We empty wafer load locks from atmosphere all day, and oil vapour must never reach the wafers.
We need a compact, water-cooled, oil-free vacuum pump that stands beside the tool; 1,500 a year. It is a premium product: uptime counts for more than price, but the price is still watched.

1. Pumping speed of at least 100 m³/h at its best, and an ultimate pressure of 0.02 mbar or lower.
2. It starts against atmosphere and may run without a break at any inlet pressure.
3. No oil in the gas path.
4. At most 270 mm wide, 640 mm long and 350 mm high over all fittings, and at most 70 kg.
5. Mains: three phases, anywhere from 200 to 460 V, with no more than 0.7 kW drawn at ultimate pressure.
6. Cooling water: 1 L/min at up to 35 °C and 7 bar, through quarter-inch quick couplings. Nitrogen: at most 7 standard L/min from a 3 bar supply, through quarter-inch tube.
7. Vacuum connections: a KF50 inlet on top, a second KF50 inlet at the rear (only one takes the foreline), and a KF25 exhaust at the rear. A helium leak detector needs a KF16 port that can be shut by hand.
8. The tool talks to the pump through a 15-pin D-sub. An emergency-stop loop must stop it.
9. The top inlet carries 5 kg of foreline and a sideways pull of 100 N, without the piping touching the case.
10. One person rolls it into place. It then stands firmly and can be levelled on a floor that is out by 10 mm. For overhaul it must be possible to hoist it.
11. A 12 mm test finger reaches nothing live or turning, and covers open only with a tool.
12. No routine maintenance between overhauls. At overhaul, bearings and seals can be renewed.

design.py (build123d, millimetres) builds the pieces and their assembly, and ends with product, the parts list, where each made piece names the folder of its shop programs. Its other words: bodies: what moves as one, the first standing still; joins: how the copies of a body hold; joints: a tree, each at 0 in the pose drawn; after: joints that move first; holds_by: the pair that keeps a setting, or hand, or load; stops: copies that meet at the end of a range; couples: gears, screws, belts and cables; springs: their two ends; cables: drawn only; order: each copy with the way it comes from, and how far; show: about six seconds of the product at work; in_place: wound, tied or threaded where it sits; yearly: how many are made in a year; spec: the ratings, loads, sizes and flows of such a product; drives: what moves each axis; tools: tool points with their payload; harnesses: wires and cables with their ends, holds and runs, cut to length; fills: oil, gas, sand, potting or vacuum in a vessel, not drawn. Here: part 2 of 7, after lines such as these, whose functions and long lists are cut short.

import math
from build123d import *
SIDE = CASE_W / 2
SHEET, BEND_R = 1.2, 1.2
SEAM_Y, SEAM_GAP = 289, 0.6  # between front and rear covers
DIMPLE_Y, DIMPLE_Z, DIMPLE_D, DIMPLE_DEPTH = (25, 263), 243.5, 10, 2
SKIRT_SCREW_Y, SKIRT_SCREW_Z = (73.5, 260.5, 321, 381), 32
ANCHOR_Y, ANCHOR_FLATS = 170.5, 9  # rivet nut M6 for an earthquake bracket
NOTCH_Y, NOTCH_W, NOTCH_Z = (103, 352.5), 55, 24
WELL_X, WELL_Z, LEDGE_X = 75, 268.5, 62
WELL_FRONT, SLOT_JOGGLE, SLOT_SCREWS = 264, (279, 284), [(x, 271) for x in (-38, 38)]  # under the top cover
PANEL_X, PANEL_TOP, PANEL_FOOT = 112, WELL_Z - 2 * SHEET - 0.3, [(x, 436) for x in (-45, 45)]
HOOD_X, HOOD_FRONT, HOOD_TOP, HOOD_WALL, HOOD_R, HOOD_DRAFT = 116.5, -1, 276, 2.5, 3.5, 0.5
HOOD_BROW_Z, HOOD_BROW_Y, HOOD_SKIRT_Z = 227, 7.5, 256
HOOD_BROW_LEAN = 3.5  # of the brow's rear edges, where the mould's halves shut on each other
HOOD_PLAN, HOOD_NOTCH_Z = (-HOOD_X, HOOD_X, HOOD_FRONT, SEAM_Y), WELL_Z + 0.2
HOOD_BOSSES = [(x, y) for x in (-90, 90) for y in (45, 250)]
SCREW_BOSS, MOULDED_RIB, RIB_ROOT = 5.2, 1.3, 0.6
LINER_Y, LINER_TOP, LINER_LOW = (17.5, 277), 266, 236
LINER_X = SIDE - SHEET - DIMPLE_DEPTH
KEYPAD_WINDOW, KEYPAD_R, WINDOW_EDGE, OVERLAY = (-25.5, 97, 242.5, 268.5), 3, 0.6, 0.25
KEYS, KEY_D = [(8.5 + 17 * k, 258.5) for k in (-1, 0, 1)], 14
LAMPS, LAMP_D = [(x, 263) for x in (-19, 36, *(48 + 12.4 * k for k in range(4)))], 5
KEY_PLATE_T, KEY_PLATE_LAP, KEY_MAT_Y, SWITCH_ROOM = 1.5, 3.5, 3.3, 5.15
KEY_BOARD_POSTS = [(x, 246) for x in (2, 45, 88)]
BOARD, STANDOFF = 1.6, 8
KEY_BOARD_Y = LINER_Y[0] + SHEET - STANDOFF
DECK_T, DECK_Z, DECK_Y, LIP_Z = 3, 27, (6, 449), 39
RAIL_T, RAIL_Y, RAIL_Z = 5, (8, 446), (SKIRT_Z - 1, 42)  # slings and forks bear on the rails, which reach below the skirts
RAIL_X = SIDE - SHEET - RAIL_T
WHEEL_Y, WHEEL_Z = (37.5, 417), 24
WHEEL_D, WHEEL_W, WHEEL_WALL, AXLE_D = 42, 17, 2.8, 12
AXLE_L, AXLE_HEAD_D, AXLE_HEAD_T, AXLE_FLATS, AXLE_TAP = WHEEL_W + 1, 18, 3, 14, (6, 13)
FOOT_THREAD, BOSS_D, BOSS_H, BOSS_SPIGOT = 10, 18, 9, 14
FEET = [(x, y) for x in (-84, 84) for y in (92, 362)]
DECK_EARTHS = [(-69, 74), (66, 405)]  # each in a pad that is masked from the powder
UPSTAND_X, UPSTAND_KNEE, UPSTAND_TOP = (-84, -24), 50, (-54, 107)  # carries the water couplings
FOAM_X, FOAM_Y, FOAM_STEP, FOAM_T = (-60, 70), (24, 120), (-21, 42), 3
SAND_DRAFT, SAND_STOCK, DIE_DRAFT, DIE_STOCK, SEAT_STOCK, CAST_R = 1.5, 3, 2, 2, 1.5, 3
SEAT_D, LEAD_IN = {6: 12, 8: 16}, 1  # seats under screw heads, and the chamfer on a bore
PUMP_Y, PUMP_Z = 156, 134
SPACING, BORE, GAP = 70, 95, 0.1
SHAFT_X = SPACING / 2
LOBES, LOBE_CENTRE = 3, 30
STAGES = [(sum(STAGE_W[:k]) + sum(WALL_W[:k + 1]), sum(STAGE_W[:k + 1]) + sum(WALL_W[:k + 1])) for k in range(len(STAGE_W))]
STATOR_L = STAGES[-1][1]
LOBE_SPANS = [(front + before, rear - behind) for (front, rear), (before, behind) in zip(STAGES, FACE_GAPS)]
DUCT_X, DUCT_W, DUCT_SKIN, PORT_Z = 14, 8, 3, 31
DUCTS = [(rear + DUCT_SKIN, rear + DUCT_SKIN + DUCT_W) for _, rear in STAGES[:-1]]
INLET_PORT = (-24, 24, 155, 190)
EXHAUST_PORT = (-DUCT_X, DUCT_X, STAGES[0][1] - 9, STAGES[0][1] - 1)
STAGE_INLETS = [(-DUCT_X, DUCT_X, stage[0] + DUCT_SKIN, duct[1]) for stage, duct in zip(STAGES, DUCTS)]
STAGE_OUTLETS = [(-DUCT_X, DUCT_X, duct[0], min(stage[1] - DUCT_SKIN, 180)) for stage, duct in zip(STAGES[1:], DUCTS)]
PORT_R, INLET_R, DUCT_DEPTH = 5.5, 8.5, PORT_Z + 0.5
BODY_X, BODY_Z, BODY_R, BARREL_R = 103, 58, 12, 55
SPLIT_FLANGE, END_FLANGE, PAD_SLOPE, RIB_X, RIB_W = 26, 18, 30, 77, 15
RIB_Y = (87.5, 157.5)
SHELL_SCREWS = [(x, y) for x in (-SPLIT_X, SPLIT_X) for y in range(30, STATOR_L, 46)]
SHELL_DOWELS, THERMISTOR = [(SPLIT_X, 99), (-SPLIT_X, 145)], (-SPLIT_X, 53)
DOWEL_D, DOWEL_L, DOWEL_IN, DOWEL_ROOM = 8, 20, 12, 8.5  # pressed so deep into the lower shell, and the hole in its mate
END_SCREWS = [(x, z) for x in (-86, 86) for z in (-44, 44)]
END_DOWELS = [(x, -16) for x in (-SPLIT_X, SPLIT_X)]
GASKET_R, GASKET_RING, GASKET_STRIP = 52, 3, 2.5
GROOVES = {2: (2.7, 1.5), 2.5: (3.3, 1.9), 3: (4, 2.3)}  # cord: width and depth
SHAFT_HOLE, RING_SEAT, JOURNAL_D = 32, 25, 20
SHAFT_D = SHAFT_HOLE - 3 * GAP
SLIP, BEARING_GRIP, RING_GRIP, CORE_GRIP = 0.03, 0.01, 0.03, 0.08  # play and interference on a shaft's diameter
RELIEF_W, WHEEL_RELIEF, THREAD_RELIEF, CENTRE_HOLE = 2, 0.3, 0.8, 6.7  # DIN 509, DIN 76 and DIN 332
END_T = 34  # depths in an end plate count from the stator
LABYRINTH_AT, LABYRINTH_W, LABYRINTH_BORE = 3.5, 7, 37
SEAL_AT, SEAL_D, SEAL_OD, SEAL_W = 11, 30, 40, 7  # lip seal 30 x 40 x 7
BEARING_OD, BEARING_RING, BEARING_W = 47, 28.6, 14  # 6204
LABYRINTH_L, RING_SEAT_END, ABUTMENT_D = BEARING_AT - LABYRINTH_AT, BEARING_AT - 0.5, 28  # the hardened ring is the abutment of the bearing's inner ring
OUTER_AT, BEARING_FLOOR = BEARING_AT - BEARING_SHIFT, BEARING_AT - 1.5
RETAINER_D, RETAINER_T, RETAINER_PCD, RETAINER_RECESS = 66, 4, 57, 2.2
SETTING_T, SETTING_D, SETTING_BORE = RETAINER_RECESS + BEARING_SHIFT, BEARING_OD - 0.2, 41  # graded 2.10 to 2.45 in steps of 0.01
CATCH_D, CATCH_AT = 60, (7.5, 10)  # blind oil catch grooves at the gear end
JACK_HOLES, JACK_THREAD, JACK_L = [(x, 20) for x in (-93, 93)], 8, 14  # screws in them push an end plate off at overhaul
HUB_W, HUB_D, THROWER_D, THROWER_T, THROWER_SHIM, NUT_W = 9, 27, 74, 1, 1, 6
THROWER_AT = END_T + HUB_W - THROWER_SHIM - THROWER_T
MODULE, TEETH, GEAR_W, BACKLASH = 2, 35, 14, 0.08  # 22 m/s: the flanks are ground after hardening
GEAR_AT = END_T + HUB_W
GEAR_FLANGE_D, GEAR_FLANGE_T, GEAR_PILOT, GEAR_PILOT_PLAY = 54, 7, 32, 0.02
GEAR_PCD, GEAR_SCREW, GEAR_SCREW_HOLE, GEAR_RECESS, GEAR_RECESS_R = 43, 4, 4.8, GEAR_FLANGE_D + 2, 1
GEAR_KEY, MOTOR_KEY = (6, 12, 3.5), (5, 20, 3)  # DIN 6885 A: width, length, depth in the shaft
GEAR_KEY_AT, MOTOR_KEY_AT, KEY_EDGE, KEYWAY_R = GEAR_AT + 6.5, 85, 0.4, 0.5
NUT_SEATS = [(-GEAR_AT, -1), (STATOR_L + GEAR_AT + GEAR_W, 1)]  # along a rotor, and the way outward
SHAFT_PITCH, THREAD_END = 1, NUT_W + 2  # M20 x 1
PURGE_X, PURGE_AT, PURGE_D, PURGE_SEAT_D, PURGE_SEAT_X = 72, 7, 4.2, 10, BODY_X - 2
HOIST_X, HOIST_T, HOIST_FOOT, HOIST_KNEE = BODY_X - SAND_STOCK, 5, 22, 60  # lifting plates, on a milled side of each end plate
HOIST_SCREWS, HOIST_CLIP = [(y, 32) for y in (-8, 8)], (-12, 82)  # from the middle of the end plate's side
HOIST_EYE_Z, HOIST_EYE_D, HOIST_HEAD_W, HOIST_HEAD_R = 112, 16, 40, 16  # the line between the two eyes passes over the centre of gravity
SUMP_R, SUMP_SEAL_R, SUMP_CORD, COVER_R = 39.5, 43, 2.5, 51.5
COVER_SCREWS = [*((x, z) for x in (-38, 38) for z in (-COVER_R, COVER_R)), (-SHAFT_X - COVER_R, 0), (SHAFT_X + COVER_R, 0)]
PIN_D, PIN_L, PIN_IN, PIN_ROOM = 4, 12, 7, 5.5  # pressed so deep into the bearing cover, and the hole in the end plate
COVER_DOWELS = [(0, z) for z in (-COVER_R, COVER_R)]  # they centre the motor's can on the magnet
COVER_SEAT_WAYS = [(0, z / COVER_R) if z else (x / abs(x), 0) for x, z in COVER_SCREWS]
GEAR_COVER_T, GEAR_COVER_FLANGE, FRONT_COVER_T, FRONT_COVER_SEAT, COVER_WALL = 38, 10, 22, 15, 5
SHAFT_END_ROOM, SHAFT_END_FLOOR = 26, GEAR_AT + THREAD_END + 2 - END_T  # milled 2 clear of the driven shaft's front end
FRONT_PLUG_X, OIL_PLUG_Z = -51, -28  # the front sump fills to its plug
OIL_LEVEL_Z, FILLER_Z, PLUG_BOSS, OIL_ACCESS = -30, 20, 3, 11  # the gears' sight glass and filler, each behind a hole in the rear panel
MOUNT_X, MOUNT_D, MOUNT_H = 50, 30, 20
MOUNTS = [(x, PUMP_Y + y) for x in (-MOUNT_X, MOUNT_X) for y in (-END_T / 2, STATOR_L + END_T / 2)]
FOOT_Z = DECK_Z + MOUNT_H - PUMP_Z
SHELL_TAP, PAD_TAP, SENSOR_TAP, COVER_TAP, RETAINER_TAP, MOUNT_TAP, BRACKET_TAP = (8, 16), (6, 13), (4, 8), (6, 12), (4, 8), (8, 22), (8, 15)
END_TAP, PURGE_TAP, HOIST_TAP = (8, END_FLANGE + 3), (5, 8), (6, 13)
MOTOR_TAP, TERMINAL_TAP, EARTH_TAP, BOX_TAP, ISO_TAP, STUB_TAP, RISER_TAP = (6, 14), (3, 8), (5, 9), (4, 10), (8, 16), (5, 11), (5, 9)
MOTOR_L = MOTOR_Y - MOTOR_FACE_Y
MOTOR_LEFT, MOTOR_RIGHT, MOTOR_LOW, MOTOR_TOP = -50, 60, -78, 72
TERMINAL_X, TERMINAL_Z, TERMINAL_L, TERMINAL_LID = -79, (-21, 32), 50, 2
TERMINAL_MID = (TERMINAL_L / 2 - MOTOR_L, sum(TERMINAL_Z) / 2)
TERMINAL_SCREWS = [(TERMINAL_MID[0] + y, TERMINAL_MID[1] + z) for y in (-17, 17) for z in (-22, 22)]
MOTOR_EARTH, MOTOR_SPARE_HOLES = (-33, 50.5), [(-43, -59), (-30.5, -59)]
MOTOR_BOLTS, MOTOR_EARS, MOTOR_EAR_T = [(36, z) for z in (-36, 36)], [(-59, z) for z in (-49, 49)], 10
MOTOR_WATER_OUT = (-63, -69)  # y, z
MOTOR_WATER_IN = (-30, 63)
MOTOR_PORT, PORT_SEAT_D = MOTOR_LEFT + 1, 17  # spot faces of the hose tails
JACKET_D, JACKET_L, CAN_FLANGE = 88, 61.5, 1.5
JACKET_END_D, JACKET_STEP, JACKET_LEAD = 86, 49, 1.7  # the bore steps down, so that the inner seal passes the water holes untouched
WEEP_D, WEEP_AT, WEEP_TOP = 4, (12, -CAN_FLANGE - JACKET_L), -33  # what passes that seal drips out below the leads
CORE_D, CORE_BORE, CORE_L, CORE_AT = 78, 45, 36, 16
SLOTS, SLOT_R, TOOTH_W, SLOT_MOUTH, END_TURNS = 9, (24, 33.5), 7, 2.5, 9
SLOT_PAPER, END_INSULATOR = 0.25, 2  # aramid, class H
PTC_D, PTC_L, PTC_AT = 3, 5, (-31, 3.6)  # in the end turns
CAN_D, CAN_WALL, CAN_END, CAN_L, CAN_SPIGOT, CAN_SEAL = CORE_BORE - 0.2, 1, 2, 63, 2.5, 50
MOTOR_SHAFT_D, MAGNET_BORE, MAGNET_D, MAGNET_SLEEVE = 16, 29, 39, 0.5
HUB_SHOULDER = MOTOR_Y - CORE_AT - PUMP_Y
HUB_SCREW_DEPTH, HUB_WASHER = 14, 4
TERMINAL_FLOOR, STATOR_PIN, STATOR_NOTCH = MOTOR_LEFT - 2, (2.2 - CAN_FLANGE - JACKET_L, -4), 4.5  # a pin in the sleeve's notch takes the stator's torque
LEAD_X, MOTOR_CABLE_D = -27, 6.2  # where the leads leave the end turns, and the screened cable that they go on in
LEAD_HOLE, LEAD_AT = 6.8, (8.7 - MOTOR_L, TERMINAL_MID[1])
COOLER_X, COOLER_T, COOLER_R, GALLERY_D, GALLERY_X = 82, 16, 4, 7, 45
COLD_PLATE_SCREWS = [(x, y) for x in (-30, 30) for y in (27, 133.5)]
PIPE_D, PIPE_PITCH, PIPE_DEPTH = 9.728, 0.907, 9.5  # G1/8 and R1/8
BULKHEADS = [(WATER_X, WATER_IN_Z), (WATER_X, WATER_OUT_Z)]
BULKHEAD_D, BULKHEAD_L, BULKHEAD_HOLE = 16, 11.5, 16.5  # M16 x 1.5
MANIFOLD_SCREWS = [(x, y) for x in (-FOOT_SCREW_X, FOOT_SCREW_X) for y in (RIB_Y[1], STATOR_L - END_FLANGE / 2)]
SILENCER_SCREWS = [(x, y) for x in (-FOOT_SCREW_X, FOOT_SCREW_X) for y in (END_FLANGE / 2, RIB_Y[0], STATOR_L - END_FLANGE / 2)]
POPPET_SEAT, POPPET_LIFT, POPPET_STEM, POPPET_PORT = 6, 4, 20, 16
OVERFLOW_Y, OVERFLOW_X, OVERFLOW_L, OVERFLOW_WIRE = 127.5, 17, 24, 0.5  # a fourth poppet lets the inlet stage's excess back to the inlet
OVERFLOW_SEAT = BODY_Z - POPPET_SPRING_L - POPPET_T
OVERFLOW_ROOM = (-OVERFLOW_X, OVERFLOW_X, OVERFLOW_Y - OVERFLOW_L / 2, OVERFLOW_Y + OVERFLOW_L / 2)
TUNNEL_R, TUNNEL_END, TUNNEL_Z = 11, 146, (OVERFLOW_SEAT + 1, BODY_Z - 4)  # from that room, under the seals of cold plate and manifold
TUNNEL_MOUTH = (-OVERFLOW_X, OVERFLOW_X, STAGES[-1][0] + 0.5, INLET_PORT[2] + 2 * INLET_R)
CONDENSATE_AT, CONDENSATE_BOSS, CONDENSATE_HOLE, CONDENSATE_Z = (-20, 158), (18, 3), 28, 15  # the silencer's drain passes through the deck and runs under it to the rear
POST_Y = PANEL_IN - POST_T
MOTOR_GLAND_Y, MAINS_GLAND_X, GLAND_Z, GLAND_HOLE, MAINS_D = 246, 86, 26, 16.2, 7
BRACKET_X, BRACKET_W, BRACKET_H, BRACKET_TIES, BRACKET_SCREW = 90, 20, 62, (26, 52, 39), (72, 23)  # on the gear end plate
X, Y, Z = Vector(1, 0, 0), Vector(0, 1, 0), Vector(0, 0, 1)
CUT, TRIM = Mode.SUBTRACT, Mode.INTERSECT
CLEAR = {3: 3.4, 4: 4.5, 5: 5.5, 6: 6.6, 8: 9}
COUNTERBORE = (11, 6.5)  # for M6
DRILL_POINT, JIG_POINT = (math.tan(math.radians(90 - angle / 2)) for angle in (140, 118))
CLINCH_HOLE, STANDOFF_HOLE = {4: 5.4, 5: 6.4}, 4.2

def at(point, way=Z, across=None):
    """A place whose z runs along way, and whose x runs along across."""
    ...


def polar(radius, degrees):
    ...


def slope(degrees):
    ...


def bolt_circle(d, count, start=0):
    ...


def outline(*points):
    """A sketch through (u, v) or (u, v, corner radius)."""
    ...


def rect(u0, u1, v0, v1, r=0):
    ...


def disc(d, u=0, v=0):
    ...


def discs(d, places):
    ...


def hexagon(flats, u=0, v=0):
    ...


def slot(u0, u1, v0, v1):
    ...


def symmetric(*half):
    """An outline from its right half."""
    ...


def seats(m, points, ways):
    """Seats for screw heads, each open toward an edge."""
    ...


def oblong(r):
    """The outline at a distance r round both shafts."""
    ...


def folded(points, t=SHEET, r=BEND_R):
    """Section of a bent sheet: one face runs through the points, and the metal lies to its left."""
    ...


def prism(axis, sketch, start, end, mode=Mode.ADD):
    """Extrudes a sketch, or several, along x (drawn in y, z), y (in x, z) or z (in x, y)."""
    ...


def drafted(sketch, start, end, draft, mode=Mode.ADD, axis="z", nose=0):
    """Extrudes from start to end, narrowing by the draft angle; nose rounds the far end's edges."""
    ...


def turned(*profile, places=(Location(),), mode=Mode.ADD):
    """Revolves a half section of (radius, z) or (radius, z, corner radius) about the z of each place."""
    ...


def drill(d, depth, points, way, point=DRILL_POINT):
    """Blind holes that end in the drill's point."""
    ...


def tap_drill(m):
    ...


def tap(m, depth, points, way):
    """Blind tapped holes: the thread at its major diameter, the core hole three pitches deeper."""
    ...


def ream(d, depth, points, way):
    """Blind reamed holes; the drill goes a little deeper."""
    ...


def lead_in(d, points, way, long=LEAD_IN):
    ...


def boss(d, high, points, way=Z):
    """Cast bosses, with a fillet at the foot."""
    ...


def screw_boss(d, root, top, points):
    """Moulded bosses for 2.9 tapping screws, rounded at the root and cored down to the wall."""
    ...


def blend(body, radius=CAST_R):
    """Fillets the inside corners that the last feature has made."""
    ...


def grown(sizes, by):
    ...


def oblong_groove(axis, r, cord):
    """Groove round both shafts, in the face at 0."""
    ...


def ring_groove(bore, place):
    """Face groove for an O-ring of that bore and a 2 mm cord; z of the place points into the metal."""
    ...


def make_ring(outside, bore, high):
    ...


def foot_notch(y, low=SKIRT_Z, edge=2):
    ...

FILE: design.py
def top_cover_hollow(reach=1):
    """The room inside and under the top cover; reach is how far it runs on past the skirts."""
    with BuildPart() as hollow:
        drafted(rect(*grown(HOOD_PLAN, -HOOD_WALL), HOOD_R - HOOD_WALL + 1), HOOD_BROW_Z, HOOD_TOP - HOOD_WALL, HOOD_DRAFT)
        fillet(hollow.edges().group_by(Axis.Z)[-1], HOOD_WALL / 2)
        front, rear, low = HOOD_FRONT - reach, SEAM_Y + reach, HOOD_BROW_Z - reach
        knee = HOOD_BROW_Y + (HOOD_SKIRT_Z - HOOD_BROW_Z) * slope(HOOD_BROW_LEAN)
        prism("x", outline((front, low), (rear, low), (rear, HOOD_SKIRT_Z), (knee, HOOD_SKIRT_Z, 4), (HOOD_BROW_Y, HOOD_BROW_Z), (front, HOOD_BROW_Z)), -HOOD_X - reach, HOOD_X + reach)
        prism("y", symmetric((WELL_X + 1, HOOD_SKIRT_Z), (WELL_X, HOOD_NOTCH_Z, 1)), SEAM_Y - 5, rear)  # holds the top plate down
    return hollow.part


def make_top_cover():
    ceiling = HOOD_TOP - HOOD_WALL
    with BuildPart() as cover:
        drafted(rect(*HOOD_PLAN, HOOD_R), HOOD_BROW_Z, HOOD_TOP, HOOD_DRAFT)
        fillet(cover.edges().group_by(Axis.Z)[-1], 2.5)
        add(top_cover_hollow(), mode=CUT)
        drafted(rect(*KEYPAD_WINDOW, KEYPAD_R), HOOD_FRONT, HOOD_WALL, 5, CUT, "y")
        fillet(cover.edges(Select.NEW).filter_by_position(Axis.Y, HOOD_FRONT, 0), WINDOW_EDGE)
        screw_boss(SCREW_BOSS, ceiling, LINER_TOP, HOOD_BOSSES)
    return cover.part


def make_liner():  # shields the inverter and carries top cover and keypad board
    front, bend = LINER_Y[0], SHEET + BEND_R + 1
    with BuildPart() as liner:
        prism("y", folded([(LINER_X, LINER_LOW), (LINER_X, LINER_TOP), (-LINER_X, LINER_TOP), (-LINER_X, LINER_LOW)]), *LINER_Y)
        tab = (KEY_BOARD_POSTS[0][0] - 7, KEY_BOARD_POSTS[-1][0] + 7)
        prism("z", rect(tab[0] - 1.5, tab[1] + 1.5, front, front + bend), LINER_TOP - SHEET, LINER_TOP, CUT)
        prism("x", folded([(front + bend, LINER_TOP), (front, LINER_TOP), (front, LINER_LOW + 3)]), *tab)
        prism("x", discs(CLINCH_HOLE[5], [(y, DIMPLE_Z) for y in DIMPLE_Y]), -LINER_X, LINER_X, CUT)
        prism("y", discs(STANDOFF_HOLE, KEY_BOARD_POSTS), front, front + SHEET, CUT)
        prism("z", [*discs(CLEAR[3], HOOD_BOSSES), rect(-WELL_X - 2, WELL_X + 2, WELL_FRONT - 3, SEAM_Y, 3)], LINER_TOP - SHEET, LINER_TOP, CUT)
    return liner.part


def make_keypad_plate():  # carries overlay and lenses behind the top cover's window; y = 0 lies on the wall
    with BuildPart() as plate:
        prism("y", rect(*grown(KEYPAD_WINDOW, KEY_PLATE_LAP), KEYPAD_R), 0, KEY_PLATE_T)
        prism("y", [*discs(KEY_D + 0.4, KEYS), *discs(LAMP_D, LAMPS)], 0, KEY_PLATE_T, CUT)
    return plate.part


def make_overlay():
    with BuildPart() as film:
        prism("y", rect(*grown(KEYPAD_WINDOW, -0.4), KEYPAD_R - 0.4), -OVERLAY, 0)
        prism("y", [*discs(KEY_D + 0.4, KEYS), *discs(LAMP_D + 0.2, LAMPS)], -OVERLAY, 0, CUT)
    return film.part


def make_key_mat():
    """Three ringed keys on one skin; each has a plunger for its switch."""
    pitch, r, board = KEYS[1][0] - KEYS[0][0], KEY_D / 2, KEY_MAT_Y + BOARD - KEY_BOARD_Y
    keys = [Pos(k * pitch, 0) for k in (-1, 0, 1)]
    with BuildPart() as mat:
        prism("z", rect(-pitch - r - 1, pitch + r + 1, -r - 1, r + 1, r + 1), -1, 0)
        prism("z", rect(-pitch - r - 1, pitch + r + 1, -r - 1, r + 1, r + 1) - rect(-pitch - r + 0.5, pitch + r - 0.5, 0.5 - r, r - 0.5, r - 0.5), board, -1)  # the board presses on this rim
        turned((0, 0), (r, 0), (r, 2.2, 0.5), (5.2, 2.2), (4.8, 1.9), (4.2, 2.4), (0, 2.4), places=keys)
        turned((0, -1), (r - 0.8, -1), (r - 1, 0.9), (2.2, 0.9), (2, board + SWITCH_ROOM), (0, board + SWITCH_ROOM), places=keys, mode=CUT)
    return mat.part


def make_lamp_lens():
    with BuildPart() as lens:
        turned((0, -2.8), (3.17, -2.8), (3.2, 0), (LAMP_D / 2 - 0.08, 0), (LAMP_D / 2 - 0.08, 2, 0.5), (0, 2))
    return lens.part


# ================================================================ base
def make_deck():
    low = DECK_Z - DECK_T
    with BuildPart() as deck:
        prism("x", folded([(DECK_Y[0], LIP_Z), (DECK_Y[0], low), (DECK_Y[1], low)], DECK_T, DECK_T), -RAIL_X, RAIL_X)
        # the water couplings clamp the rear panel and the purge bracket to the upstand
        (left, right), root = UPSTAND_X, POST_Y - 2 * DECK_T - 1
        prism("z", rect(left - DECK_T, right + DECK_T, root, DECK_Y[1]), low, DECK_Z, CUT)
        prism("x", folded([(root, low), (POST_Y, low), (POST_Y, UPSTAND_TOP[1])], DECK_T, DECK_T), left, right)
        prism("y", [outline((right, UPSTAND_KNEE), (right, UPSTAND_TOP[1]), UPSTAND_TOP), *discs(BULKHEAD_HOLE, BULKHEADS)], POST_Y - DECK_T, POST_Y, CUT)
        fillet(deck.edges().filter_by(Axis.Y).group_by(Axis.Z)[-1], 5)
        wells = [Pos(s * RAIL_X, y) * rect(-WHEEL_W - 6, WHEEL_W + 6, -WHEEL_D / 2 - 1.5, WHEEL_D / 2 + 1.5, 2) for s in (-1, 1) for y in WHEEL_Y]
        prism("z", [*wells, *discs(BOSS_SPIGOT + 0.2, FEET), *discs(CLEAR[8], MOUNTS), *discs(5, PANEL_FOOT + DECK_EARTHS)], low, DECK_Z, CUT)
        prism("z", Pos(0, PUMP_Y) * disc(CONDENSATE_HOLE, *CONDENSATE_AT), low, DECK_Z, CUT)
    return deck.part


def make_rail():
    with BuildPart() as rail:
        prism("x", rect(*RAIL_Y, *RAIL_Z, 3), 0, RAIL_T)
        prism("x", [foot_notch(y, RAIL_Z[0]) for y in NOTCH_Y], 0, RAIL_T, CUT)
        prism("x", [*discs(5, [(y, SKIRT_SCREW_Z) for y in SKIRT_SCREW_Y]), hexagon(ANCHOR_FLATS, ANCHOR_Y, SKIRT_SCREW_Z), *discs(CLEAR[6], [(y, WHEEL_Z) for y in WHEEL_Y])], 0, RAIL_T, CUT)
    return rail.part


def make_foot_boss():  # tapped M10
    bore, spigot, r = FOOT_THREAD / 2, BOSS_SPIGOT / 2, BOSS_D / 2
    with BuildPart() as bush_nut:
        turned((bore, -DECK_T), (spigot - 0.5, -DECK_T), (spigot, 0.5 - DECK_T), (spigot, 0), (r, 0), (r, BOSS_H - 0.5), (r - 0.5, BOSS_H), (bore, BOSS_H))
    return bush_nut.part


def make_axle():
    r, head, end = AXLE_D / 2 - 0.1, AXLE_HEAD_D / 2, AXLE_L + AXLE_HEAD_T
    with BuildPart() as axle:
        turned((0, 0), (r - 0.5, 0), (r, 0.5), (r, AXLE_L), (head, AXLE_L), (head, end - 0.5), (head - 0.5, end), (0, end))
        tap(*AXLE_TAP, [(0, 0, 0)], Z)
        prism("z", rect(-head, head, -AXLE_FLATS / 2, AXLE_FLATS / 2), 0, end, TRIM)  # spanner flats
    return axle.part


def make_wheel():  # hub, web and crowned rim
    bore, r, middle = AXLE_D / 2, WHEEL_D / 2, WHEEL_W / 2
    hub, rim, web, draft = bore + WHEEL_WALL, r - WHEEL_WALL, middle - 1, middle * slope(1)
    with BuildPart() as wheel:
        turned((bore, middle), (bore, 0.5), (bore + 0.5, 0), (hub, 0, 0.5), (hub + draft, web, 1), (rim - draft, web, 1), (rim, 1, 0.5), (r - draft, 1, 2), (r, middle))
        mirror(about=Plane.XY.offset(middle))
    return wheel.part


def make_foam_mat():
    with BuildPart() as mat:
        prism("z", outline((FOAM_STEP[0], FOAM_Y[0], 5), (FOAM_X[1], FOAM_Y[0], 5), (FOAM_X[1], FOAM_Y[1], 5), (FOAM_X[0], FOAM_Y[1], 5), (FOAM_X[0], FOAM_STEP[1], 5), (*FOAM_STEP, 3)), 0, FOAM_T)
    return mat.part


# ================================================================ stator and rotors
SHAFTS = [(-SHAFT_X, 0), (SHAFT_X, 0)]
RETAINER_SCREWS = bolt_circle(RETAINER_PCD, 4, 45)


def shell_casting():
    """One pattern serves both halves: barrel with its pad, split flange, two ribs and two end walls."""
    low, over, side, draft = -SAND_STOCK, BODY_Z + 4 * SAND_STOCK, SHAFT_X + BARREL_R, slope(SAND_DRAFT)
    knee, pad, ends = BARREL_R * slope(45 - PAD_SLOPE / 2), BODY_Z + 2 * SAND_STOCK, SAND_STOCK + BODY_Z * draft
    with BuildPart() as casting:
        drafted(rect(-BODY_X, BODY_X, -ends, STATOR_L + ends), low, over, SAND_DRAFT)
        fillet(casting.edges().group_by(Axis.Z)[-1].filter_by(Axis.Y), 30)
        flange = SPLIT_FLANGE + SEAT_STOCK
        bay = [(STATOR_L / 2 - END_FLANGE + (z - BODY_Z) * draft, z, r) for z, r in ((flange, CAST_R + 1), (over, 0))]
        prism("x", Pos(STATOR_L / 2, 0) * symmetric(*bay), -BODY_X, BODY_X, CUT)
        fillet(casting.edges(Select.NEW), 2)
        prism("y", symmetric((side, low), (side, knee, BARREL_R), (side - (pad - knee) / slope(PAD_SLOPE), pad, 5)), 0, STATOR_L)
        blend(casting)
        for y in RIB_Y:
            drafted(rect(*grown((-RIB_X, RIB_X, y - RIB_W / 2, y + RIB_W / 2), BODY_Z * draft), RIB_W / 2), 0, over, SAND_DRAFT)
            blend(casting)
        split(bisect_by=Plane.XY.offset(BODY_Z + SAND_STOCK), keep=Keep.BOTTOM)
    return casting.part


def shell_body(up):
    """What both half-shells share; up is 1 for the upper and -1 for the lower."""
    with BuildPart() as shell:
        add(shell_casting(), rotation=(0, 90 - 90 * up, 0))
        prism("z", rect(-SIDE, SIDE, 0, STATOR_L), 0, up * BODY_Z, TRIM)
        for front, rear in STAGES:
            prism("y", discs(BORE, SHAFTS), front, rear, CUT)
        prism("y", discs(SHAFT_HOLE, SHAFTS), 0, STATOR_L, CUT)
        prism("z", [slot(-DUCT_X, DUCT_X, *duct) for duct in DUCTS], 0, up * DUCT_DEPTH, CUT)
        prism("z", disc(POPPET_PORT, 0, OVERFLOW_Y), 0, up * BODY_Z, CUT)
        for y, way in ((0, Y), (STATOR_L, -Y)):
            tap(*END_TAP, [(x, y, z) for x, z in END_SCREWS if z * up > 0], way)
        prism("z", discs(CLEAR[8] if up > 0 else tap_drill(8), SHELL_SCREWS), 0, up * BODY_Z, CUT)
        ream(DOWEL_D, DOWEL_ROOM if up > 0 else DOWEL_IN, [(x, y, 0) for x, y in SHELL_DOWELS], Z * up)
    return shell.part


def make_upper_shell():
    with BuildPart() as shell:
        add(shell_body(1))
        prism("z", [*(rect(*port, PORT_R) for port in STAGE_INLETS), rect(*INLET_PORT, INLET_R)], PORT_Z, BODY_Z, CUT)
        # the overflow valve's seat, and the way from it back to the inlet
        prism("z", rect(*OVERFLOW_ROOM, PORT_R), OVERFLOW_SEAT, BODY_Z, CUT)
        prism("z", rect(-OVERFLOW_X, OVERFLOW_X, OVERFLOW_Y - TUNNEL_R, TUNNEL_END, TUNNEL_R), *TUNNEL_Z, CUT)
        prism("z", rect(*TUNNEL_MOUTH, INLET_R), 0, TUNNEL_Z[1], CUT)
        prism("z", discs(SEAT_D[8], [*SHELL_SCREWS, THERMISTOR]), SPLIT_FLANGE, BODY_Z, CUT)
        tap(*PAD_TAP, [(x, y, BODY_Z) for x, y in COLD_PLATE_SCREWS + MANIFOLD_SCREWS], -Z)
        tap(*SENSOR_TAP, [(*THERMISTOR, SPLIT_FLANGE)], -Z)
    return shell.part


def make_lower_shell():
    wide, deep = GROOVES[GASKET_STRIP]
    with BuildPart() as shell:
        add(shell_body(-1))
        prism("z", [*(rect(*port, PORT_R) for port in STAGE_OUTLETS), slot(*EXHAUST_PORT)], -BODY_Z, -PORT_Z, CUT)
        prism("z", [Pos(s * (SHAFT_X + GASKET_R), 0) * rect(-wide / 2, wide / 2, 0, STATOR_L) for s in (-1, 1)], -deep, 0, CUT)
        tap(*SHELL_TAP, [(x, y, 0) for x, y in SHELL_SCREWS], -Z)
        tap(*PAD_TAP, [(x, y, -BODY_Z) for x, y in SILENCER_SCREWS], Z)
        for y, way in ((0, Y), (STATOR_L, -Y)):
            ream(DOWEL_D, DOWEL_IN, [(x, y, z) for x, z in END_DOWELS], way)
    return shell.part


def make_stator_gasket():
    """Two rings for the end plates, joined by two strips for the split line."""
    out, down = GROOVES[GASKET_RING][1] / 2, GROOVES[GASKET_STRIP][1] / 2
    with BuildPart() as gasket:
        for y in (-out, STATOR_L + out):
            add(at((0, y, 0), Y) * make_cord(oblong(GASKET_R), GASKET_RING))
        prism("y", discs(GASKET_STRIP, [(s * (SHAFT_X + GASKET_R), -down) for s in (-1, 1)]), -out, STATOR_L + out)
    return gasket.part


def lobe_section():
    """Round lobe tips, and roots that the other rotor's tips sweep out; GAP is taken off all round."""
    quarter = 90 / LOBES
    tip = (Vector(polar(SHAFT_X, quarter)) - Vector(LOBE_CENTRE, 0)).length

    def root(turn):
        centre = Vector(polar(SPACING, turn)) - Vector(polar(LOBE_CENTRE, 2 * turn))
        return centre + (Vector(polar(SHAFT_X, turn)) - centre).normalized() * (tip + GAP)

    valley = [root(quarter * (k / 12) * (0.3 + 0.7 * (k / 12) ** 2)) for k in range(-12, 13)]
    crest = Edge.make_three_point_arc(valley[-1], polar(BORE / 2 - GAP, 2 * quarter), valley[0].rotate(Axis.Z, 4 * quarter))
    return Face(Wire([edge.rotate(Axis.Z, 360 * k / LOBES) for k in range(LOBES) for edge in (Edge.make_spline(valley), crest)]))


def key_seat(key, shaft_d, middle):
    wide, long, deep = key
    drafted(slot(-wide / 2, wide / 2, middle - long / 2, middle + long / 2), shaft_d / 2, shaft_d / 2 - deep, 0, CUT, "x", KEYWAY_R)


def relief(radius, z, way, deep):
    """Half section of a groove that begins at z."""
    return [(radius - deep, z), (radius - deep, z + way * RELIEF_W)]


def shaft_end(face, nut, way):
    """Half section from the stator's face outward: seat of the labyrinth ring with its lead, bearing seat k5, seat of spacer and gear, thread."""
    ring, seat, slide, thread_r = (d / 2 for d in (RING_SEAT + RING_GRIP, JOURNAL_D + BEARING_GRIP, JOURNAL_D - SLIP, JOURNAL_D))
    start, collar, past = (face + way * depth for depth in (LABYRINTH_AT, RING_SEAT_END, END_T))
    run_out, end = nut - way * 0.5, nut + way * THREAD_END
    return [(SHAFT_D / 2, start), *relief(RING_SEAT / 2, start, way, WHEEL_RELIEF), (ring, start + way * RELIEF_W), (ring, collar - way * 1.5), (ring - 0.5, collar),
            *relief(thread_r, collar, way, WHEEL_RELIEF), (seat, collar + way * RELIEF_W), (seat, past), (slide, past), (slide, run_out),
            *relief(thread_r, run_out, way, THREAD_RELIEF), (thread_r, run_out + way * RELIEF_W), (thread_r, end - way * THREAD_RELIEF), (thread_r - THREAD_RELIEF, end)]


def centre_hole(z, way):
    turned((0, 0), (CENTRE_HOLE / 2, 0), (0, CENTRE_HOLE / 2 / slope(30)), places=[at((0, 0, z), Z * way)], mode=CUT)


def rotor_body(nose):
    """Shaft and five stages of lobes in one piece, along z from the stator's front face; nose is the half section of its front end."""
    front, rear = shaft_end(0, *NUT_SEATS[0]), shaft_end(STATOR_L, *NUT_SEATS[1])
    end = rear[-1][1]
    with BuildPart() as rotor:
        turned(*nose, *reversed(front), *rear, (0, end))
        for span in LOBE_SPANS:
            prism("z", lobe_section(), *span)
        key_seat(GEAR_KEY, JOURNAL_D, STATOR_L + GEAR_KEY_AT)
        centre_hole(end, -1)
    return rotor.part


def make_drive_rotor():
    r, end = (MOTOR_SHAFT_D - SLIP) / 2, HUB_SHOULDER - CORE_L + 1
    with BuildPart() as rotor:
        add(rotor_body([(0, end), (r - 0.5, end), (r, end + 0.5), (r, HUB_SHOULDER - RELIEF_W), *reversed(relief(MOTOR_SHAFT_D / 2, HUB_SHOULDER, -1, WHEEL_RELIEF)),
                        (JOURNAL_D / 2 - THREAD_RELIEF, HUB_SHOULDER)]))
        key_seat(MOTOR_KEY, MOTOR_SHAFT_D, -MOTOR_KEY_AT)
        tap(6, HUB_SCREW_DEPTH, [(0, 0, end)], Z)
        centre_hole(end, 1)
    return rotor.part


def make_driven_rotor():
    with BuildPart() as rotor:
        add(rotor_body([(0, -GEAR_AT - THREAD_END)]))
        centre_hole(-GEAR_AT - THREAD_END, 1)
    return rotor.part


END_BORES = [(SHAFT_HOLE, 0), (LABYRINTH_BORE, LABYRINTH_AT - 0.5), (SEAL_OD, SEAL_AT), (BEARING_OD, BEARING_FLOOR)]  # diameter and floor


def end_plate_casting():
    top, sole = BODY_Z + SAND_STOCK + 1, FOOT_Z - SAND_STOCK - 1
    foot = [(MOUNT_X - 19, -BODY_Z, 4), (MOUNT_X - 15, sole, 3), (MOUNT_X + 15, sole, 3), (MOUNT_X + 19, -BODY_Z, 4)]
    with BuildPart() as casting:
        drafted(symmetric(*foot, (BODY_X, -BODY_Z, BODY_R), (BODY_X, top, BODY_R + 6)), -SAND_STOCK, END_T + SAND_STOCK, SAND_DRAFT, axis="y")
        cored = SHAFT_HOLE / 2 - SAND_STOCK
        turned((0, -SAND_STOCK), (cored - 1, -SAND_STOCK), (cored + 5, END_T + SAND_STOCK), (0, END_T + SAND_STOCK), places=[at((x, 0, z), Y) for x, z in SHAFTS], mode=CUT)
    return casting.part

def end_plate_body():
    """What both end plates share; y runs away from the stator."""
    with BuildPart() as plate:
        add(end_plate_casting())
        prism("y", rect(-SIDE, SIDE, FOOT_Z, BODY_Z), 0, END_T, TRIM)
        for d, floor in END_BORES:
            prism("y", discs(d, SHAFTS), floor, END_T, CUT)
        for d, mouth in ((BEARING_OD, END_T), (SEAL_OD, BEARING_FLOOR)):
            lead_in(d, [(x, mouth, z) for x, z in SHAFTS], -Y)
        oblong_groove("y", GASKET_R, GASKET_RING)
        prism("y", discs(CLEAR[8], END_SCREWS), 0, END_T, CUT)
        ream(DOWEL_D, DOWEL_ROOM, [(x, 0, z) for x, z in END_DOWELS], Y)
        ream(PIN_D, PIN_ROOM, [(x, END_T, z) for x, z in COVER_DOWELS], -Y)
        tap(*COVER_TAP, [(x, END_T, z) for x, z in COVER_SCREWS], -Y)
        tap(*RETAINER_TAP, [(x + u, END_T, v) for x, _ in SHAFTS for u, v in RETAINER_SCREWS], -Y)
        tap(*MOUNT_TAP, [(x, END_T / 2, FOOT_Z) for x in (-MOUNT_X, MOUNT_X)], Z)
        prism("x", rect(0, END_T, HOIST_FOOT - 1, BODY_Z), HOIST_X, BODY_X, CUT)
        tap(*HOIST_TAP, [(HOIST_X, END_T / 2 + y, z) for y, z in HOIST_SCREWS], -X)
        prism("y", discs(JACK_THREAD, JACK_HOLES), 0, END_T, CUT)
        drill(CLEAR[JACK_THREAD], END_T - JACK_L, [(x, END_T, z) for x, z in JACK_HOLES], -Y)
    return plate.part


def make_end_plate():
    """At the exhaust end: nitrogen reaches both labyrinth chambers through one cross drilling."""
    with BuildPart() as plate:
        add(end_plate_body())
        prism("x", disc(PURGE_D, PURGE_AT, 0), -BODY_X, BODY_X, CUT)
        for s in (-1, 1):
            tap(*PURGE_TAP, [(s * BODY_X, PURGE_AT, 0)], X * -s)
            prism("x", disc(PURGE_SEAT_D, PURGE_AT, 0), s * PURGE_SEAT_X, s * BODY_X, CUT)
        drill(PURGE_D, BODY_Z, [(PURGE_X, PURGE_AT, BODY_Z)], -Z)
        tap(*PURGE_TAP, [(PURGE_X, PURGE_AT, BODY_Z)], -Z)
    return plate.part


def make_gear_end_plate():
    """At the inlet end. No drilling passes its lip seals, whose lips face the oil, so that the air in the gear case presses them shut.
    Behind each, a blind groove keeps what the labyrinth's first fin flings off, and two more fins follow in a close bore."""
    with BuildPart() as plate:
        add(end_plate_body())
        prism("y", discs(CATCH_D, SHAFTS), *CATCH_AT, CUT)
        tap(*BRACKET_TAP, [(*BRACKET_SCREW, BODY_Z)], -Z)
    return plate.part


def make_lifting_plate():
    """One at the front left and one at the rear right hoist the module, or the pump without its covers; the front one also holds the motor cable's clip."""
    foot, head = END_T / 2 - 1, HOIST_HEAD_W / 2
    with BuildPart() as plate:
        prism("x", symmetric((foot, HOIST_FOOT, 3), (foot, HOIST_KNEE, 10), (head, HOIST_KNEE + 10, 10), (head, HOIST_EYE_Z + HOIST_HEAD_R, HOIST_HEAD_R)), 0, HOIST_T)
        prism("x", [disc(HOIST_EYE_D, 0, HOIST_EYE_Z), disc(4, *HOIST_CLIP), *discs(CLEAR[6], HOIST_SCREWS)], 0, HOIST_T, CUT)
    return plate.part


def bush(outside, bore, high, edge=0.5):
    """A ring with its four edges chamfered."""
    r, b = outside / 2, bore / 2
    turned((b, edge), (b + edge, 0), (r - edge, 0), (r, edge), (r, high - edge), (r - edge, high), (b + edge, high), (b, high - edge))


LABYRINTH_D, LABYRINTH_R = LABYRINTH_BORE - 0.5, 1
LABYRINTH_GROOVES = [(30.5, 2), (30.5, 5), (SEAL_D - 1, LABYRINTH_W + LABYRINTH_R)]  # root and middle; the last frees the grinding wheel


def make_labyrinth_ring():
    """Three fins fling off oil, the lip seal runs on its hardened neck, and the bearing is clamped against its ground end."""
    r, track, bore = LABYRINTH_D / 2, SEAL_D / 2, RING_SEAT / 2
    with BuildPart() as ring:
        turned((bore, 0.5), (bore + 0.5, 0), (r, 0), (r, LABYRINTH_W), (track, LABYRINTH_W), (track, LABYRINTH_L - LEAD_IN), (ABUTMENT_D / 2, LABYRINTH_L), (bore, LABYRINTH_L))
        for root, z in LABYRINTH_GROOVES:
            turned((r, z - LABYRINTH_R), (r, z + LABYRINTH_R), (root / 2, z + LABYRINTH_R, LABYRINTH_R), (root / 2, z - LABYRINTH_R, LABYRINTH_R), mode=CUT)
    return ring.part


def make_retainer():
    """Its recess holds a front bearing's setting ring, or a rear bearing's wave spring."""
    floor = RETAINER_T - RETAINER_RECESS
    with BuildPart() as retainer:
        turned((19.5, 0), (RETAINER_D / 2, 0), (RETAINER_D / 2, RETAINER_T), (BEARING_OD / 2 + 0.2, RETAINER_T), (BEARING_OD / 2 + 0.2, floor), (19.5, floor))
        prism("z", discs(CLEAR[4], RETAINER_SCREWS), 0, RETAINER_T, CUT)
    return retainer.part


def make_setting_ring():
    """Both wave springs hold a front bearing's outer ring against it, so its thickness sets the rotor's face gaps, whatever the bearing's width and play.
    It is chosen with the preload on, and changed by lifting the retainer alone."""
    return make_ring(SETTING_D, SETTING_BORE, SETTING_T)


def make_spacer():
    with BuildPart() as spacer:
        bush(HUB_D, JOURNAL_D, HUB_W, 0.3)
    return spacer.part


def make_thrower_spacer():
    with BuildPart() as spacer:
        bush(HUB_D, JOURNAL_D, THROWER_AT - END_T, 0.3)
    return spacer.part


def make_thrower():
    """Its rim dips in the oil, and the holes let the spray through to the bearings."""
    with BuildPart() as thrower:
        prism("z", disc(THROWER_D), 0, THROWER_T)
        prism("z", [disc(JOURNAL_D + 0.2), *discs(8, bolt_circle(50, 6))], 0, THROWER_T, CUT)
    return thrower.part


def gear_section():
    """Involute teeth of 20 degrees, with a gap on +x; the blank tops them."""
    pitch, pressure = MODULE * TEETH / 2, math.radians(20)
    base, root, tip = pitch * math.cos(pressure), pitch - 1.25 * MODULE, pitch + 1.1 * MODULE

    def half_tooth(r):
        roll = math.acos(min(base / r, 1))
        return math.degrees((math.pi * MODULE - BACKLASH) / (4 * pitch) + math.tan(pressure) - pressure - math.tan(roll) + roll)

    radii, step, edges = [base + (tip - base) * (k / 5) ** 1.5 for k in range(6)], 360 / TEETH, []
    for k in range(TEETH):
        middle = (k + 0.5) * step
        rise, fall = ([Vector(polar(r, middle + s * half_tooth(r))) for r in radii[::-s]] for s in (-1, 1))
        before, after, onward = (polar(root, a) for a in (middle - half_tooth(base), middle + half_tooth(base), middle + step - half_tooth(base)))
        edges += [Edge.make_line(before, rise[0]), Edge.make_spline(rise), Edge.make_three_point_arc(rise[-1], polar(tip, middle), fall[0]),
                  Edge.make_spline(fall), Edge.make_line(fall[-1], after), Edge.make_three_point_arc(after, polar(root, middle + step / 2), onward)]
    return Face(Wire(edges))


def keyway_top(key, d):
    wide, _, deep = key
    return d / 2 + wide - deep + 0.3


def keyway(key, d):
    return rect(0, keyway_top(key, d), -key[0] / 2, key[0] / 2, KEYWAY_R)


def gear_blank():
    with BuildPart() as blank:
        bush(MODULE * (TEETH + 2), JOURNAL_D, GEAR_W)
    return blank.part


def make_timing_gear():
    with BuildPart() as gear:
        add(gear_blank())
        prism("z", gear_section(), 0, GEAR_W, TRIM)
        prism("z", keyway(GEAR_KEY, JOURNAL_D), 0, GEAR_W, CUT)
    return gear.part


GEAR_SCREWS = bolt_circle(GEAR_PCD, 4, 45)


def make_gear_hub():
    """Keyed on the driven shaft; it centres the gear ring."""
    bore, pilot, r = JOURNAL_D / 2, (GEAR_PILOT - GEAR_PILOT_PLAY) / 2, GEAR_FLANGE_D / 2
    with BuildPart() as hub:
        turned((bore, 0.5), (bore + 0.5, 0), (r - 0.5, 0), (r, 0.5), (r, GEAR_FLANGE_T - 0.5), (r - 0.5, GEAR_FLANGE_T), *relief(GEAR_PILOT / 2, GEAR_FLANGE_T, 1, WHEEL_RELIEF),
               (pilot, GEAR_FLANGE_T + RELIEF_W), (pilot, GEAR_W - 0.5), (pilot - 0.5, GEAR_W), (bore + 0.5, GEAR_W), (bore, GEAR_W - 0.5))
        prism("z", [keyway(GEAR_KEY, JOURNAL_D), *discs(GEAR_SCREW, GEAR_SCREWS)], 0, GEAR_W, CUT)
    return hub.part


def gear_ring_blank():
    with BuildPart() as blank:
        bush(MODULE * (TEETH + 2), GEAR_PILOT, GEAR_W)
        turned((0, 0), (GEAR_RECESS / 2, 0), (GEAR_RECESS / 2, GEAR_FLANGE_T, GEAR_RECESS_R), (0, GEAR_FLANGE_T), mode=CUT)
    return blank.part


def make_gear_ring():
    """Its wide holes let it turn a degree each way on the hub, to set the gaps between the lobes; four screws then clamp it."""
    with BuildPart() as ring:
        add(gear_ring_blank())
        prism("z", gear_section(), 0, GEAR_W, TRIM)
        prism("z", discs(GEAR_SCREW_HOLE, GEAR_SCREWS), 0, GEAR_W, CUT)
    return ring.part


GEAR_PORTS = [(0, -OIL_LEVEL_Z), (0, -FILLER_Z)]


def gear_cover_casting():
    with BuildPart() as casting:
        drafted(oblong(BODY_Z), -DIE_STOCK, GEAR_COVER_FLANGE + SEAT_STOCK, DIE_DRAFT, nose=1.5)
        drafted(oblong(SUMP_R + COVER_WALL), 0, GEAR_COVER_T, DIE_DRAFT, nose=5)
        blend(casting)
        boss(17, PLUG_BOSS + DIE_STOCK, [(*port, GEAR_COVER_T) for port in GEAR_PORTS])
        drafted(oblong(SUMP_R), -DIE_STOCK, GEAR_COVER_T - COVER_WALL, DIE_DRAFT, CUT, nose=CAST_R)
    return casting.part


def make_gear_cover():
    """z runs away from the end plate, y points down."""
    top = GEAR_COVER_T + PLUG_BOSS
    with BuildPart() as cover:
        add(gear_cover_casting())
        prism("z", oblong(BODY_Z + 1), 0, top, TRIM)
        oblong_groove("z", SUMP_SEAL_R, SUMP_CORD)
        prism("z", seats(6, COVER_SCREWS, COVER_SEAT_WAYS), GEAR_COVER_FLANGE, top, CUT)
        prism("z", [*discs(CLEAR[6], COVER_SCREWS), *discs(PIPE_D, GEAR_PORTS)], 0, top, CUT)
    return cover.part


MOTOR_FIXINGS = [(SHAFT_X + x, y) for x, y in MOTOR_BOLTS + MOTOR_EARS]


def bearing_cover_casting():
    with BuildPart() as casting:
        drafted(oblong(BODY_Z + 0.5), FRONT_COVER_T + DIE_STOCK, -DIE_STOCK, DIE_DRAFT)
        drafted(oblong(SUMP_R), -DIE_STOCK, FRONT_COVER_T - COVER_WALL, DIE_DRAFT, CUT, nose=CAST_R)
        drafted(disc(CORE_BORE - 2 * DIE_STOCK, SHAFT_X, 0), FRONT_COVER_T - COVER_WALL, FRONT_COVER_T + DIE_STOCK, DIE_DRAFT, CUT)
    return casting.part


def make_bearing_cover():
    """Closes the front oil space and carries the motor; z runs away from the end plate, y points up."""
    with BuildPart() as cover:
        add(bearing_cover_casting())
        prism("z", oblong(BODY_Z + 1), 0, FRONT_COVER_T, TRIM)
        oblong_groove("z", SUMP_SEAL_R, SUMP_CORD)
        prism("z", [*discs(CLEAR[6], COVER_SCREWS), disc(CORE_BORE, SHAFT_X, 0), disc(PIPE_D, FRONT_PLUG_X, OIL_PLUG_Z)], 0, FRONT_COVER_T, CUT)
        prism("z", seats(6, COVER_SCREWS, COVER_SEAT_WAYS), FRONT_COVER_SEAT, FRONT_COVER_T, CUT)
        prism("z", disc(SHAFT_END_ROOM, -SHAFT_X, 0), 0, SHAFT_END_FLOOR, CUT)
        ream(PIN_D, PIN_IN, [(x, y, 0) for x, y in COVER_DOWELS], Z)
        lead_in(CORE_BORE, [(SHAFT_X, 0, FRONT_COVER_T)], -Z)
        ring_groove(CAN_SEAL, at((SHAFT_X, 0, FRONT_COVER_T), -Z))
        tap(*MOTOR_TAP, [(x, y, FRONT_COVER_T) for x, y in MOTOR_FIXINGS], -Z)
    return cover.part


# ================================================================ motor
TERMINAL_ROOM = (4 - MOTOR_L, TERMINAL_L - 5 - MOTOR_L, TERMINAL_Z[0] + 9, TERMINAL_Z[1] - 9)
DRAIN_D, DRAIN_MOUTH, DRAIN_END = 6, Vector(0, MOTOR_WATER_IN[0], -JACKET_D / 2), Vector(0, *MOTOR_WATER_OUT)  # drilled through the open bore


def motor_housing_casting():
    face, back, (low, high), top, lid = -MOTOR_L - DIE_STOCK, DIE_STOCK, TERMINAL_Z, MOTOR_TOP + DIE_STOCK, TERMINAL_X - DIE_STOCK
    end_face = outline((MOTOR_LEFT, MOTOR_LOW, 1), (MOTOR_RIGHT, MOTOR_LOW, 60), (MOTOR_RIGHT, top, 25), (MOTOR_LEFT, top, 3), (MOTOR_LEFT, high, 6), (lid, high, 1), (lid, low, 1),
                       (-59, low, 6), (-57.5, -30, 15), (MOTOR_LEFT, -45.5, 10))
    corners = [outline((-47, -75, 6), (-9, -75, 6), (-9, -60, 6), (-47, -22, 6)), outline((9, -77, 6), (52, -49, 6), (9, -49, 6)),
               outline((9, 48, 6), (57, 45, 6), (57, 67, 15), (9, 67, 6)), outline((-47, 55, 6), (-47, 22, 6), (-14, 55, 6))]
    with BuildPart() as casting:
        drafted(Face(end_face.outer_wire().offset_2d((MOTOR_L + back) * slope(DIE_DRAFT))), back, face, DIE_DRAFT, axis="y")
        # the ears, and what is cored from the flange and from the side
        drafted(rect(-67, 0, -57, 57, 7), back, -MOTOR_EAR_T - SEAT_STOCK, DIE_DRAFT, axis="y", nose=1)
        blend(casting)
        drafted(disc(JACKET_D - 2 * DIE_STOCK - 1), back, 4 - MOTOR_L, DIE_DRAFT, CUT, "y", CAST_R)
        for pocket in corners:
            drafted(pocket, back, -54, DIE_DRAFT, CUT, "y", CAST_R)
        drafted(rect(TERMINAL_X + 5, MOTOR_LEFT, low + 3, high - 3, 6), back, TERMINAL_ROOM[1] + 7, DIE_DRAFT, CUT, "y", CAST_R)
        drafted(rect(*TERMINAL_ROOM, 5), lid - 3, TERMINAL_FLOOR, DIE_DRAFT, CUT, "x", CAST_R)
    return casting.part


def make_motor_housing():
    """Origin on the drive shaft, in the flange face; the bright end face looks along -y."""
    face, drain = -MOTOR_L, DRAIN_END - DRAIN_MOUTH
    with BuildPart() as housing:
        add(motor_housing_casting())
        prism("y", rect(TERMINAL_X, SIDE, -SIDE, MOTOR_TOP), face, 0, TRIM)
        tap(*EARTH_TAP, [(x, face, z) for x, z in (MOTOR_EARTH, *MOTOR_SPARE_HOLES)], Y)
        # bore, weep hole, lead hole and fixings
        prism("y", disc(JACKET_END_D), -CAN_FLANGE - JACKET_L, 0, CUT)
        prism("y", disc(JACKET_D), -JACKET_STEP, 0, CUT)
        lead_in(JACKET_D, [(0, 0, 0)], -Y)
        lead_in(JACKET_END_D, [(0, -JACKET_STEP, 0)], -Y, JACKET_LEAD)
        drill(WEEP_D, WEEP_TOP + SIDE, [(*WEEP_AT, -SIDE)], Z, JIG_POINT)
        prism("x", disc(LEAD_HOLE, *LEAD_AT), TERMINAL_X, LEAD_X, CUT)
        prism("x", disc(PIN_D, *STATOR_PIN), TERMINAL_X, 0, CUT)
        tap(*TERMINAL_TAP, [(TERMINAL_X, y, z) for y, z in TERMINAL_SCREWS], X)
        prism("y", discs(CLEAR[6], MOTOR_BOLTS + MOTOR_EARS), face, 0, CUT)
        prism("y", discs(COUNTERBORE[0], MOTOR_BOLTS), face, face + COUNTERBORE[1], CUT)
        prism("y", seats(6, MOTOR_EARS, [(-1, 0)] * 2), face, -MOTOR_EAR_T, CUT)
        # water comes in at the top, runs both ways round the sleeve and leaves at the lower left
        for y, z in (MOTOR_WATER_IN, MOTOR_WATER_OUT):
            prism("x", disc(PORT_SEAT_D, y, z), TERMINAL_X, MOTOR_PORT, CUT)
            gallery((MOTOR_PORT, y, z), X, GALLERY_D / 2 - MOTOR_PORT)
        gallery((0, MOTOR_WATER_IN[0], MOTOR_TOP), -Z, MOTOR_TOP - CORE_D / 2)
        drill(DRAIN_D, drain.length + GALLERY_D, [DRAIN_MOUTH - drain.normalized() * GALLERY_D], drain)
    return housing.part


def gallery(mouth, way, depth):
    """A drilled waterway with a G1/8 mouth."""
    drill(GALLERY_D, depth, [mouth], way)
    tap(PIPE_D, PIPE_DEPTH, [mouth], way)


def make_terminal_lid():
    half = (TERMINAL_Z[1] - TERMINAL_Z[0]) / 2
    with BuildPart() as lid:
        prism("z", rect(-TERMINAL_L / 2, TERMINAL_L / 2, -half, half, 2), 0, TERMINAL_LID)
        prism("z", [disc(GLAND_HOLE), *discs(CLEAR[3], [(y - TERMINAL_MID[0], z - TERMINAL_MID[1]) for y, z in TERMINAL_SCREWS])], 0, TERMINAL_LID, CUT)
    return lid.part


JACKET_SEALS = [(JACKET_D, 8), (JACKET_END_D, JACKET_L - 8)]  # the bore that each seals in, and its place
WATERWAY, WATERWAY_D = (12, JACKET_L - 12), JACKET_D - 5
SLEEVE_NOTCH = grown((-JACKET_D / 2 - 1, 2 - CORE_D / 2, STATOR_PIN[1], STATOR_PIN[1]), PIN_D / 2 + GAP)


def make_motor_sleeve():  # shrunk on the core; the water runs round it
    (r, end), bore, (wide, deep), step = (d / 2 - 0.04 for d, _ in JACKET_SEALS), CORE_D / 2, GROOVES[2], sum(WATERWAY) / 2
    with BuildPart() as sleeve:
        turned((bore, 0), (r, 0), (r, step), (end, step), (end, JACKET_L - 1.5), (end - 0.5, JACKET_L), (bore + 0.5, JACKET_L), (bore, JACKET_L - 1.5))
        for d, z in JACKET_SEALS:
            prism("z", disc(JACKET_D) - disc(d - 2 * deep), z - wide / 2, z + wide / 2, CUT)
        prism("z", disc(JACKET_D) - disc(WATERWAY_D), *WATERWAY, CUT)
        prism("z", slot(*SLEEVE_NOTCH), JACKET_L - STATOR_NOTCH, JACKET_L, CUT)
    return sleeve.part


SLOT_PLACES = [Rot(0, 0, 360 * k / SLOTS) for k in range(SLOTS)]
LINED = (-END_INSULATOR, CORE_L + END_INSULATOR)
PTC = Pos(*PTC_AT, CORE_L + END_TURNS - PTC_L)


def slot_section(inset=0):
    """The room between two parallel-sided teeth, or what a liner leaves of it."""
    inner, outer = SLOT_R
    near, far = (polar(r, 180 / SLOTS - math.degrees(math.asin(TOOTH_W / 2 / r))) for r in (inner + 0.5, outer))
    room = outline((inner, -near[1], 0.8), (far[0], -far[1], 1.5), (far[0], far[1], 1.5), (inner, near[1], 0.8))
    return Face(room.outer_wire().offset_2d(-inset)) if inset else room


def slot_mouth():
    return rect(CORE_BORE / 2 - 1, SLOT_R[0] + SLOT_PAPER, -SLOT_MOUTH / 2, SLOT_MOUTH / 2)


def slotted_ring(outside, high):
    with BuildPart() as ring:
        prism("z", disc(outside) - disc(CORE_BORE), 0, high)
        for opening in (slot_section(), slot_mouth()):
            prism("z", [place * opening for place in SLOT_PLACES], 0, high, CUT)
    return ring.part


def make_motor_core():  # nine slots for six poles
    return slotted_ring(CORE_D + CORE_GRIP, CORE_L)
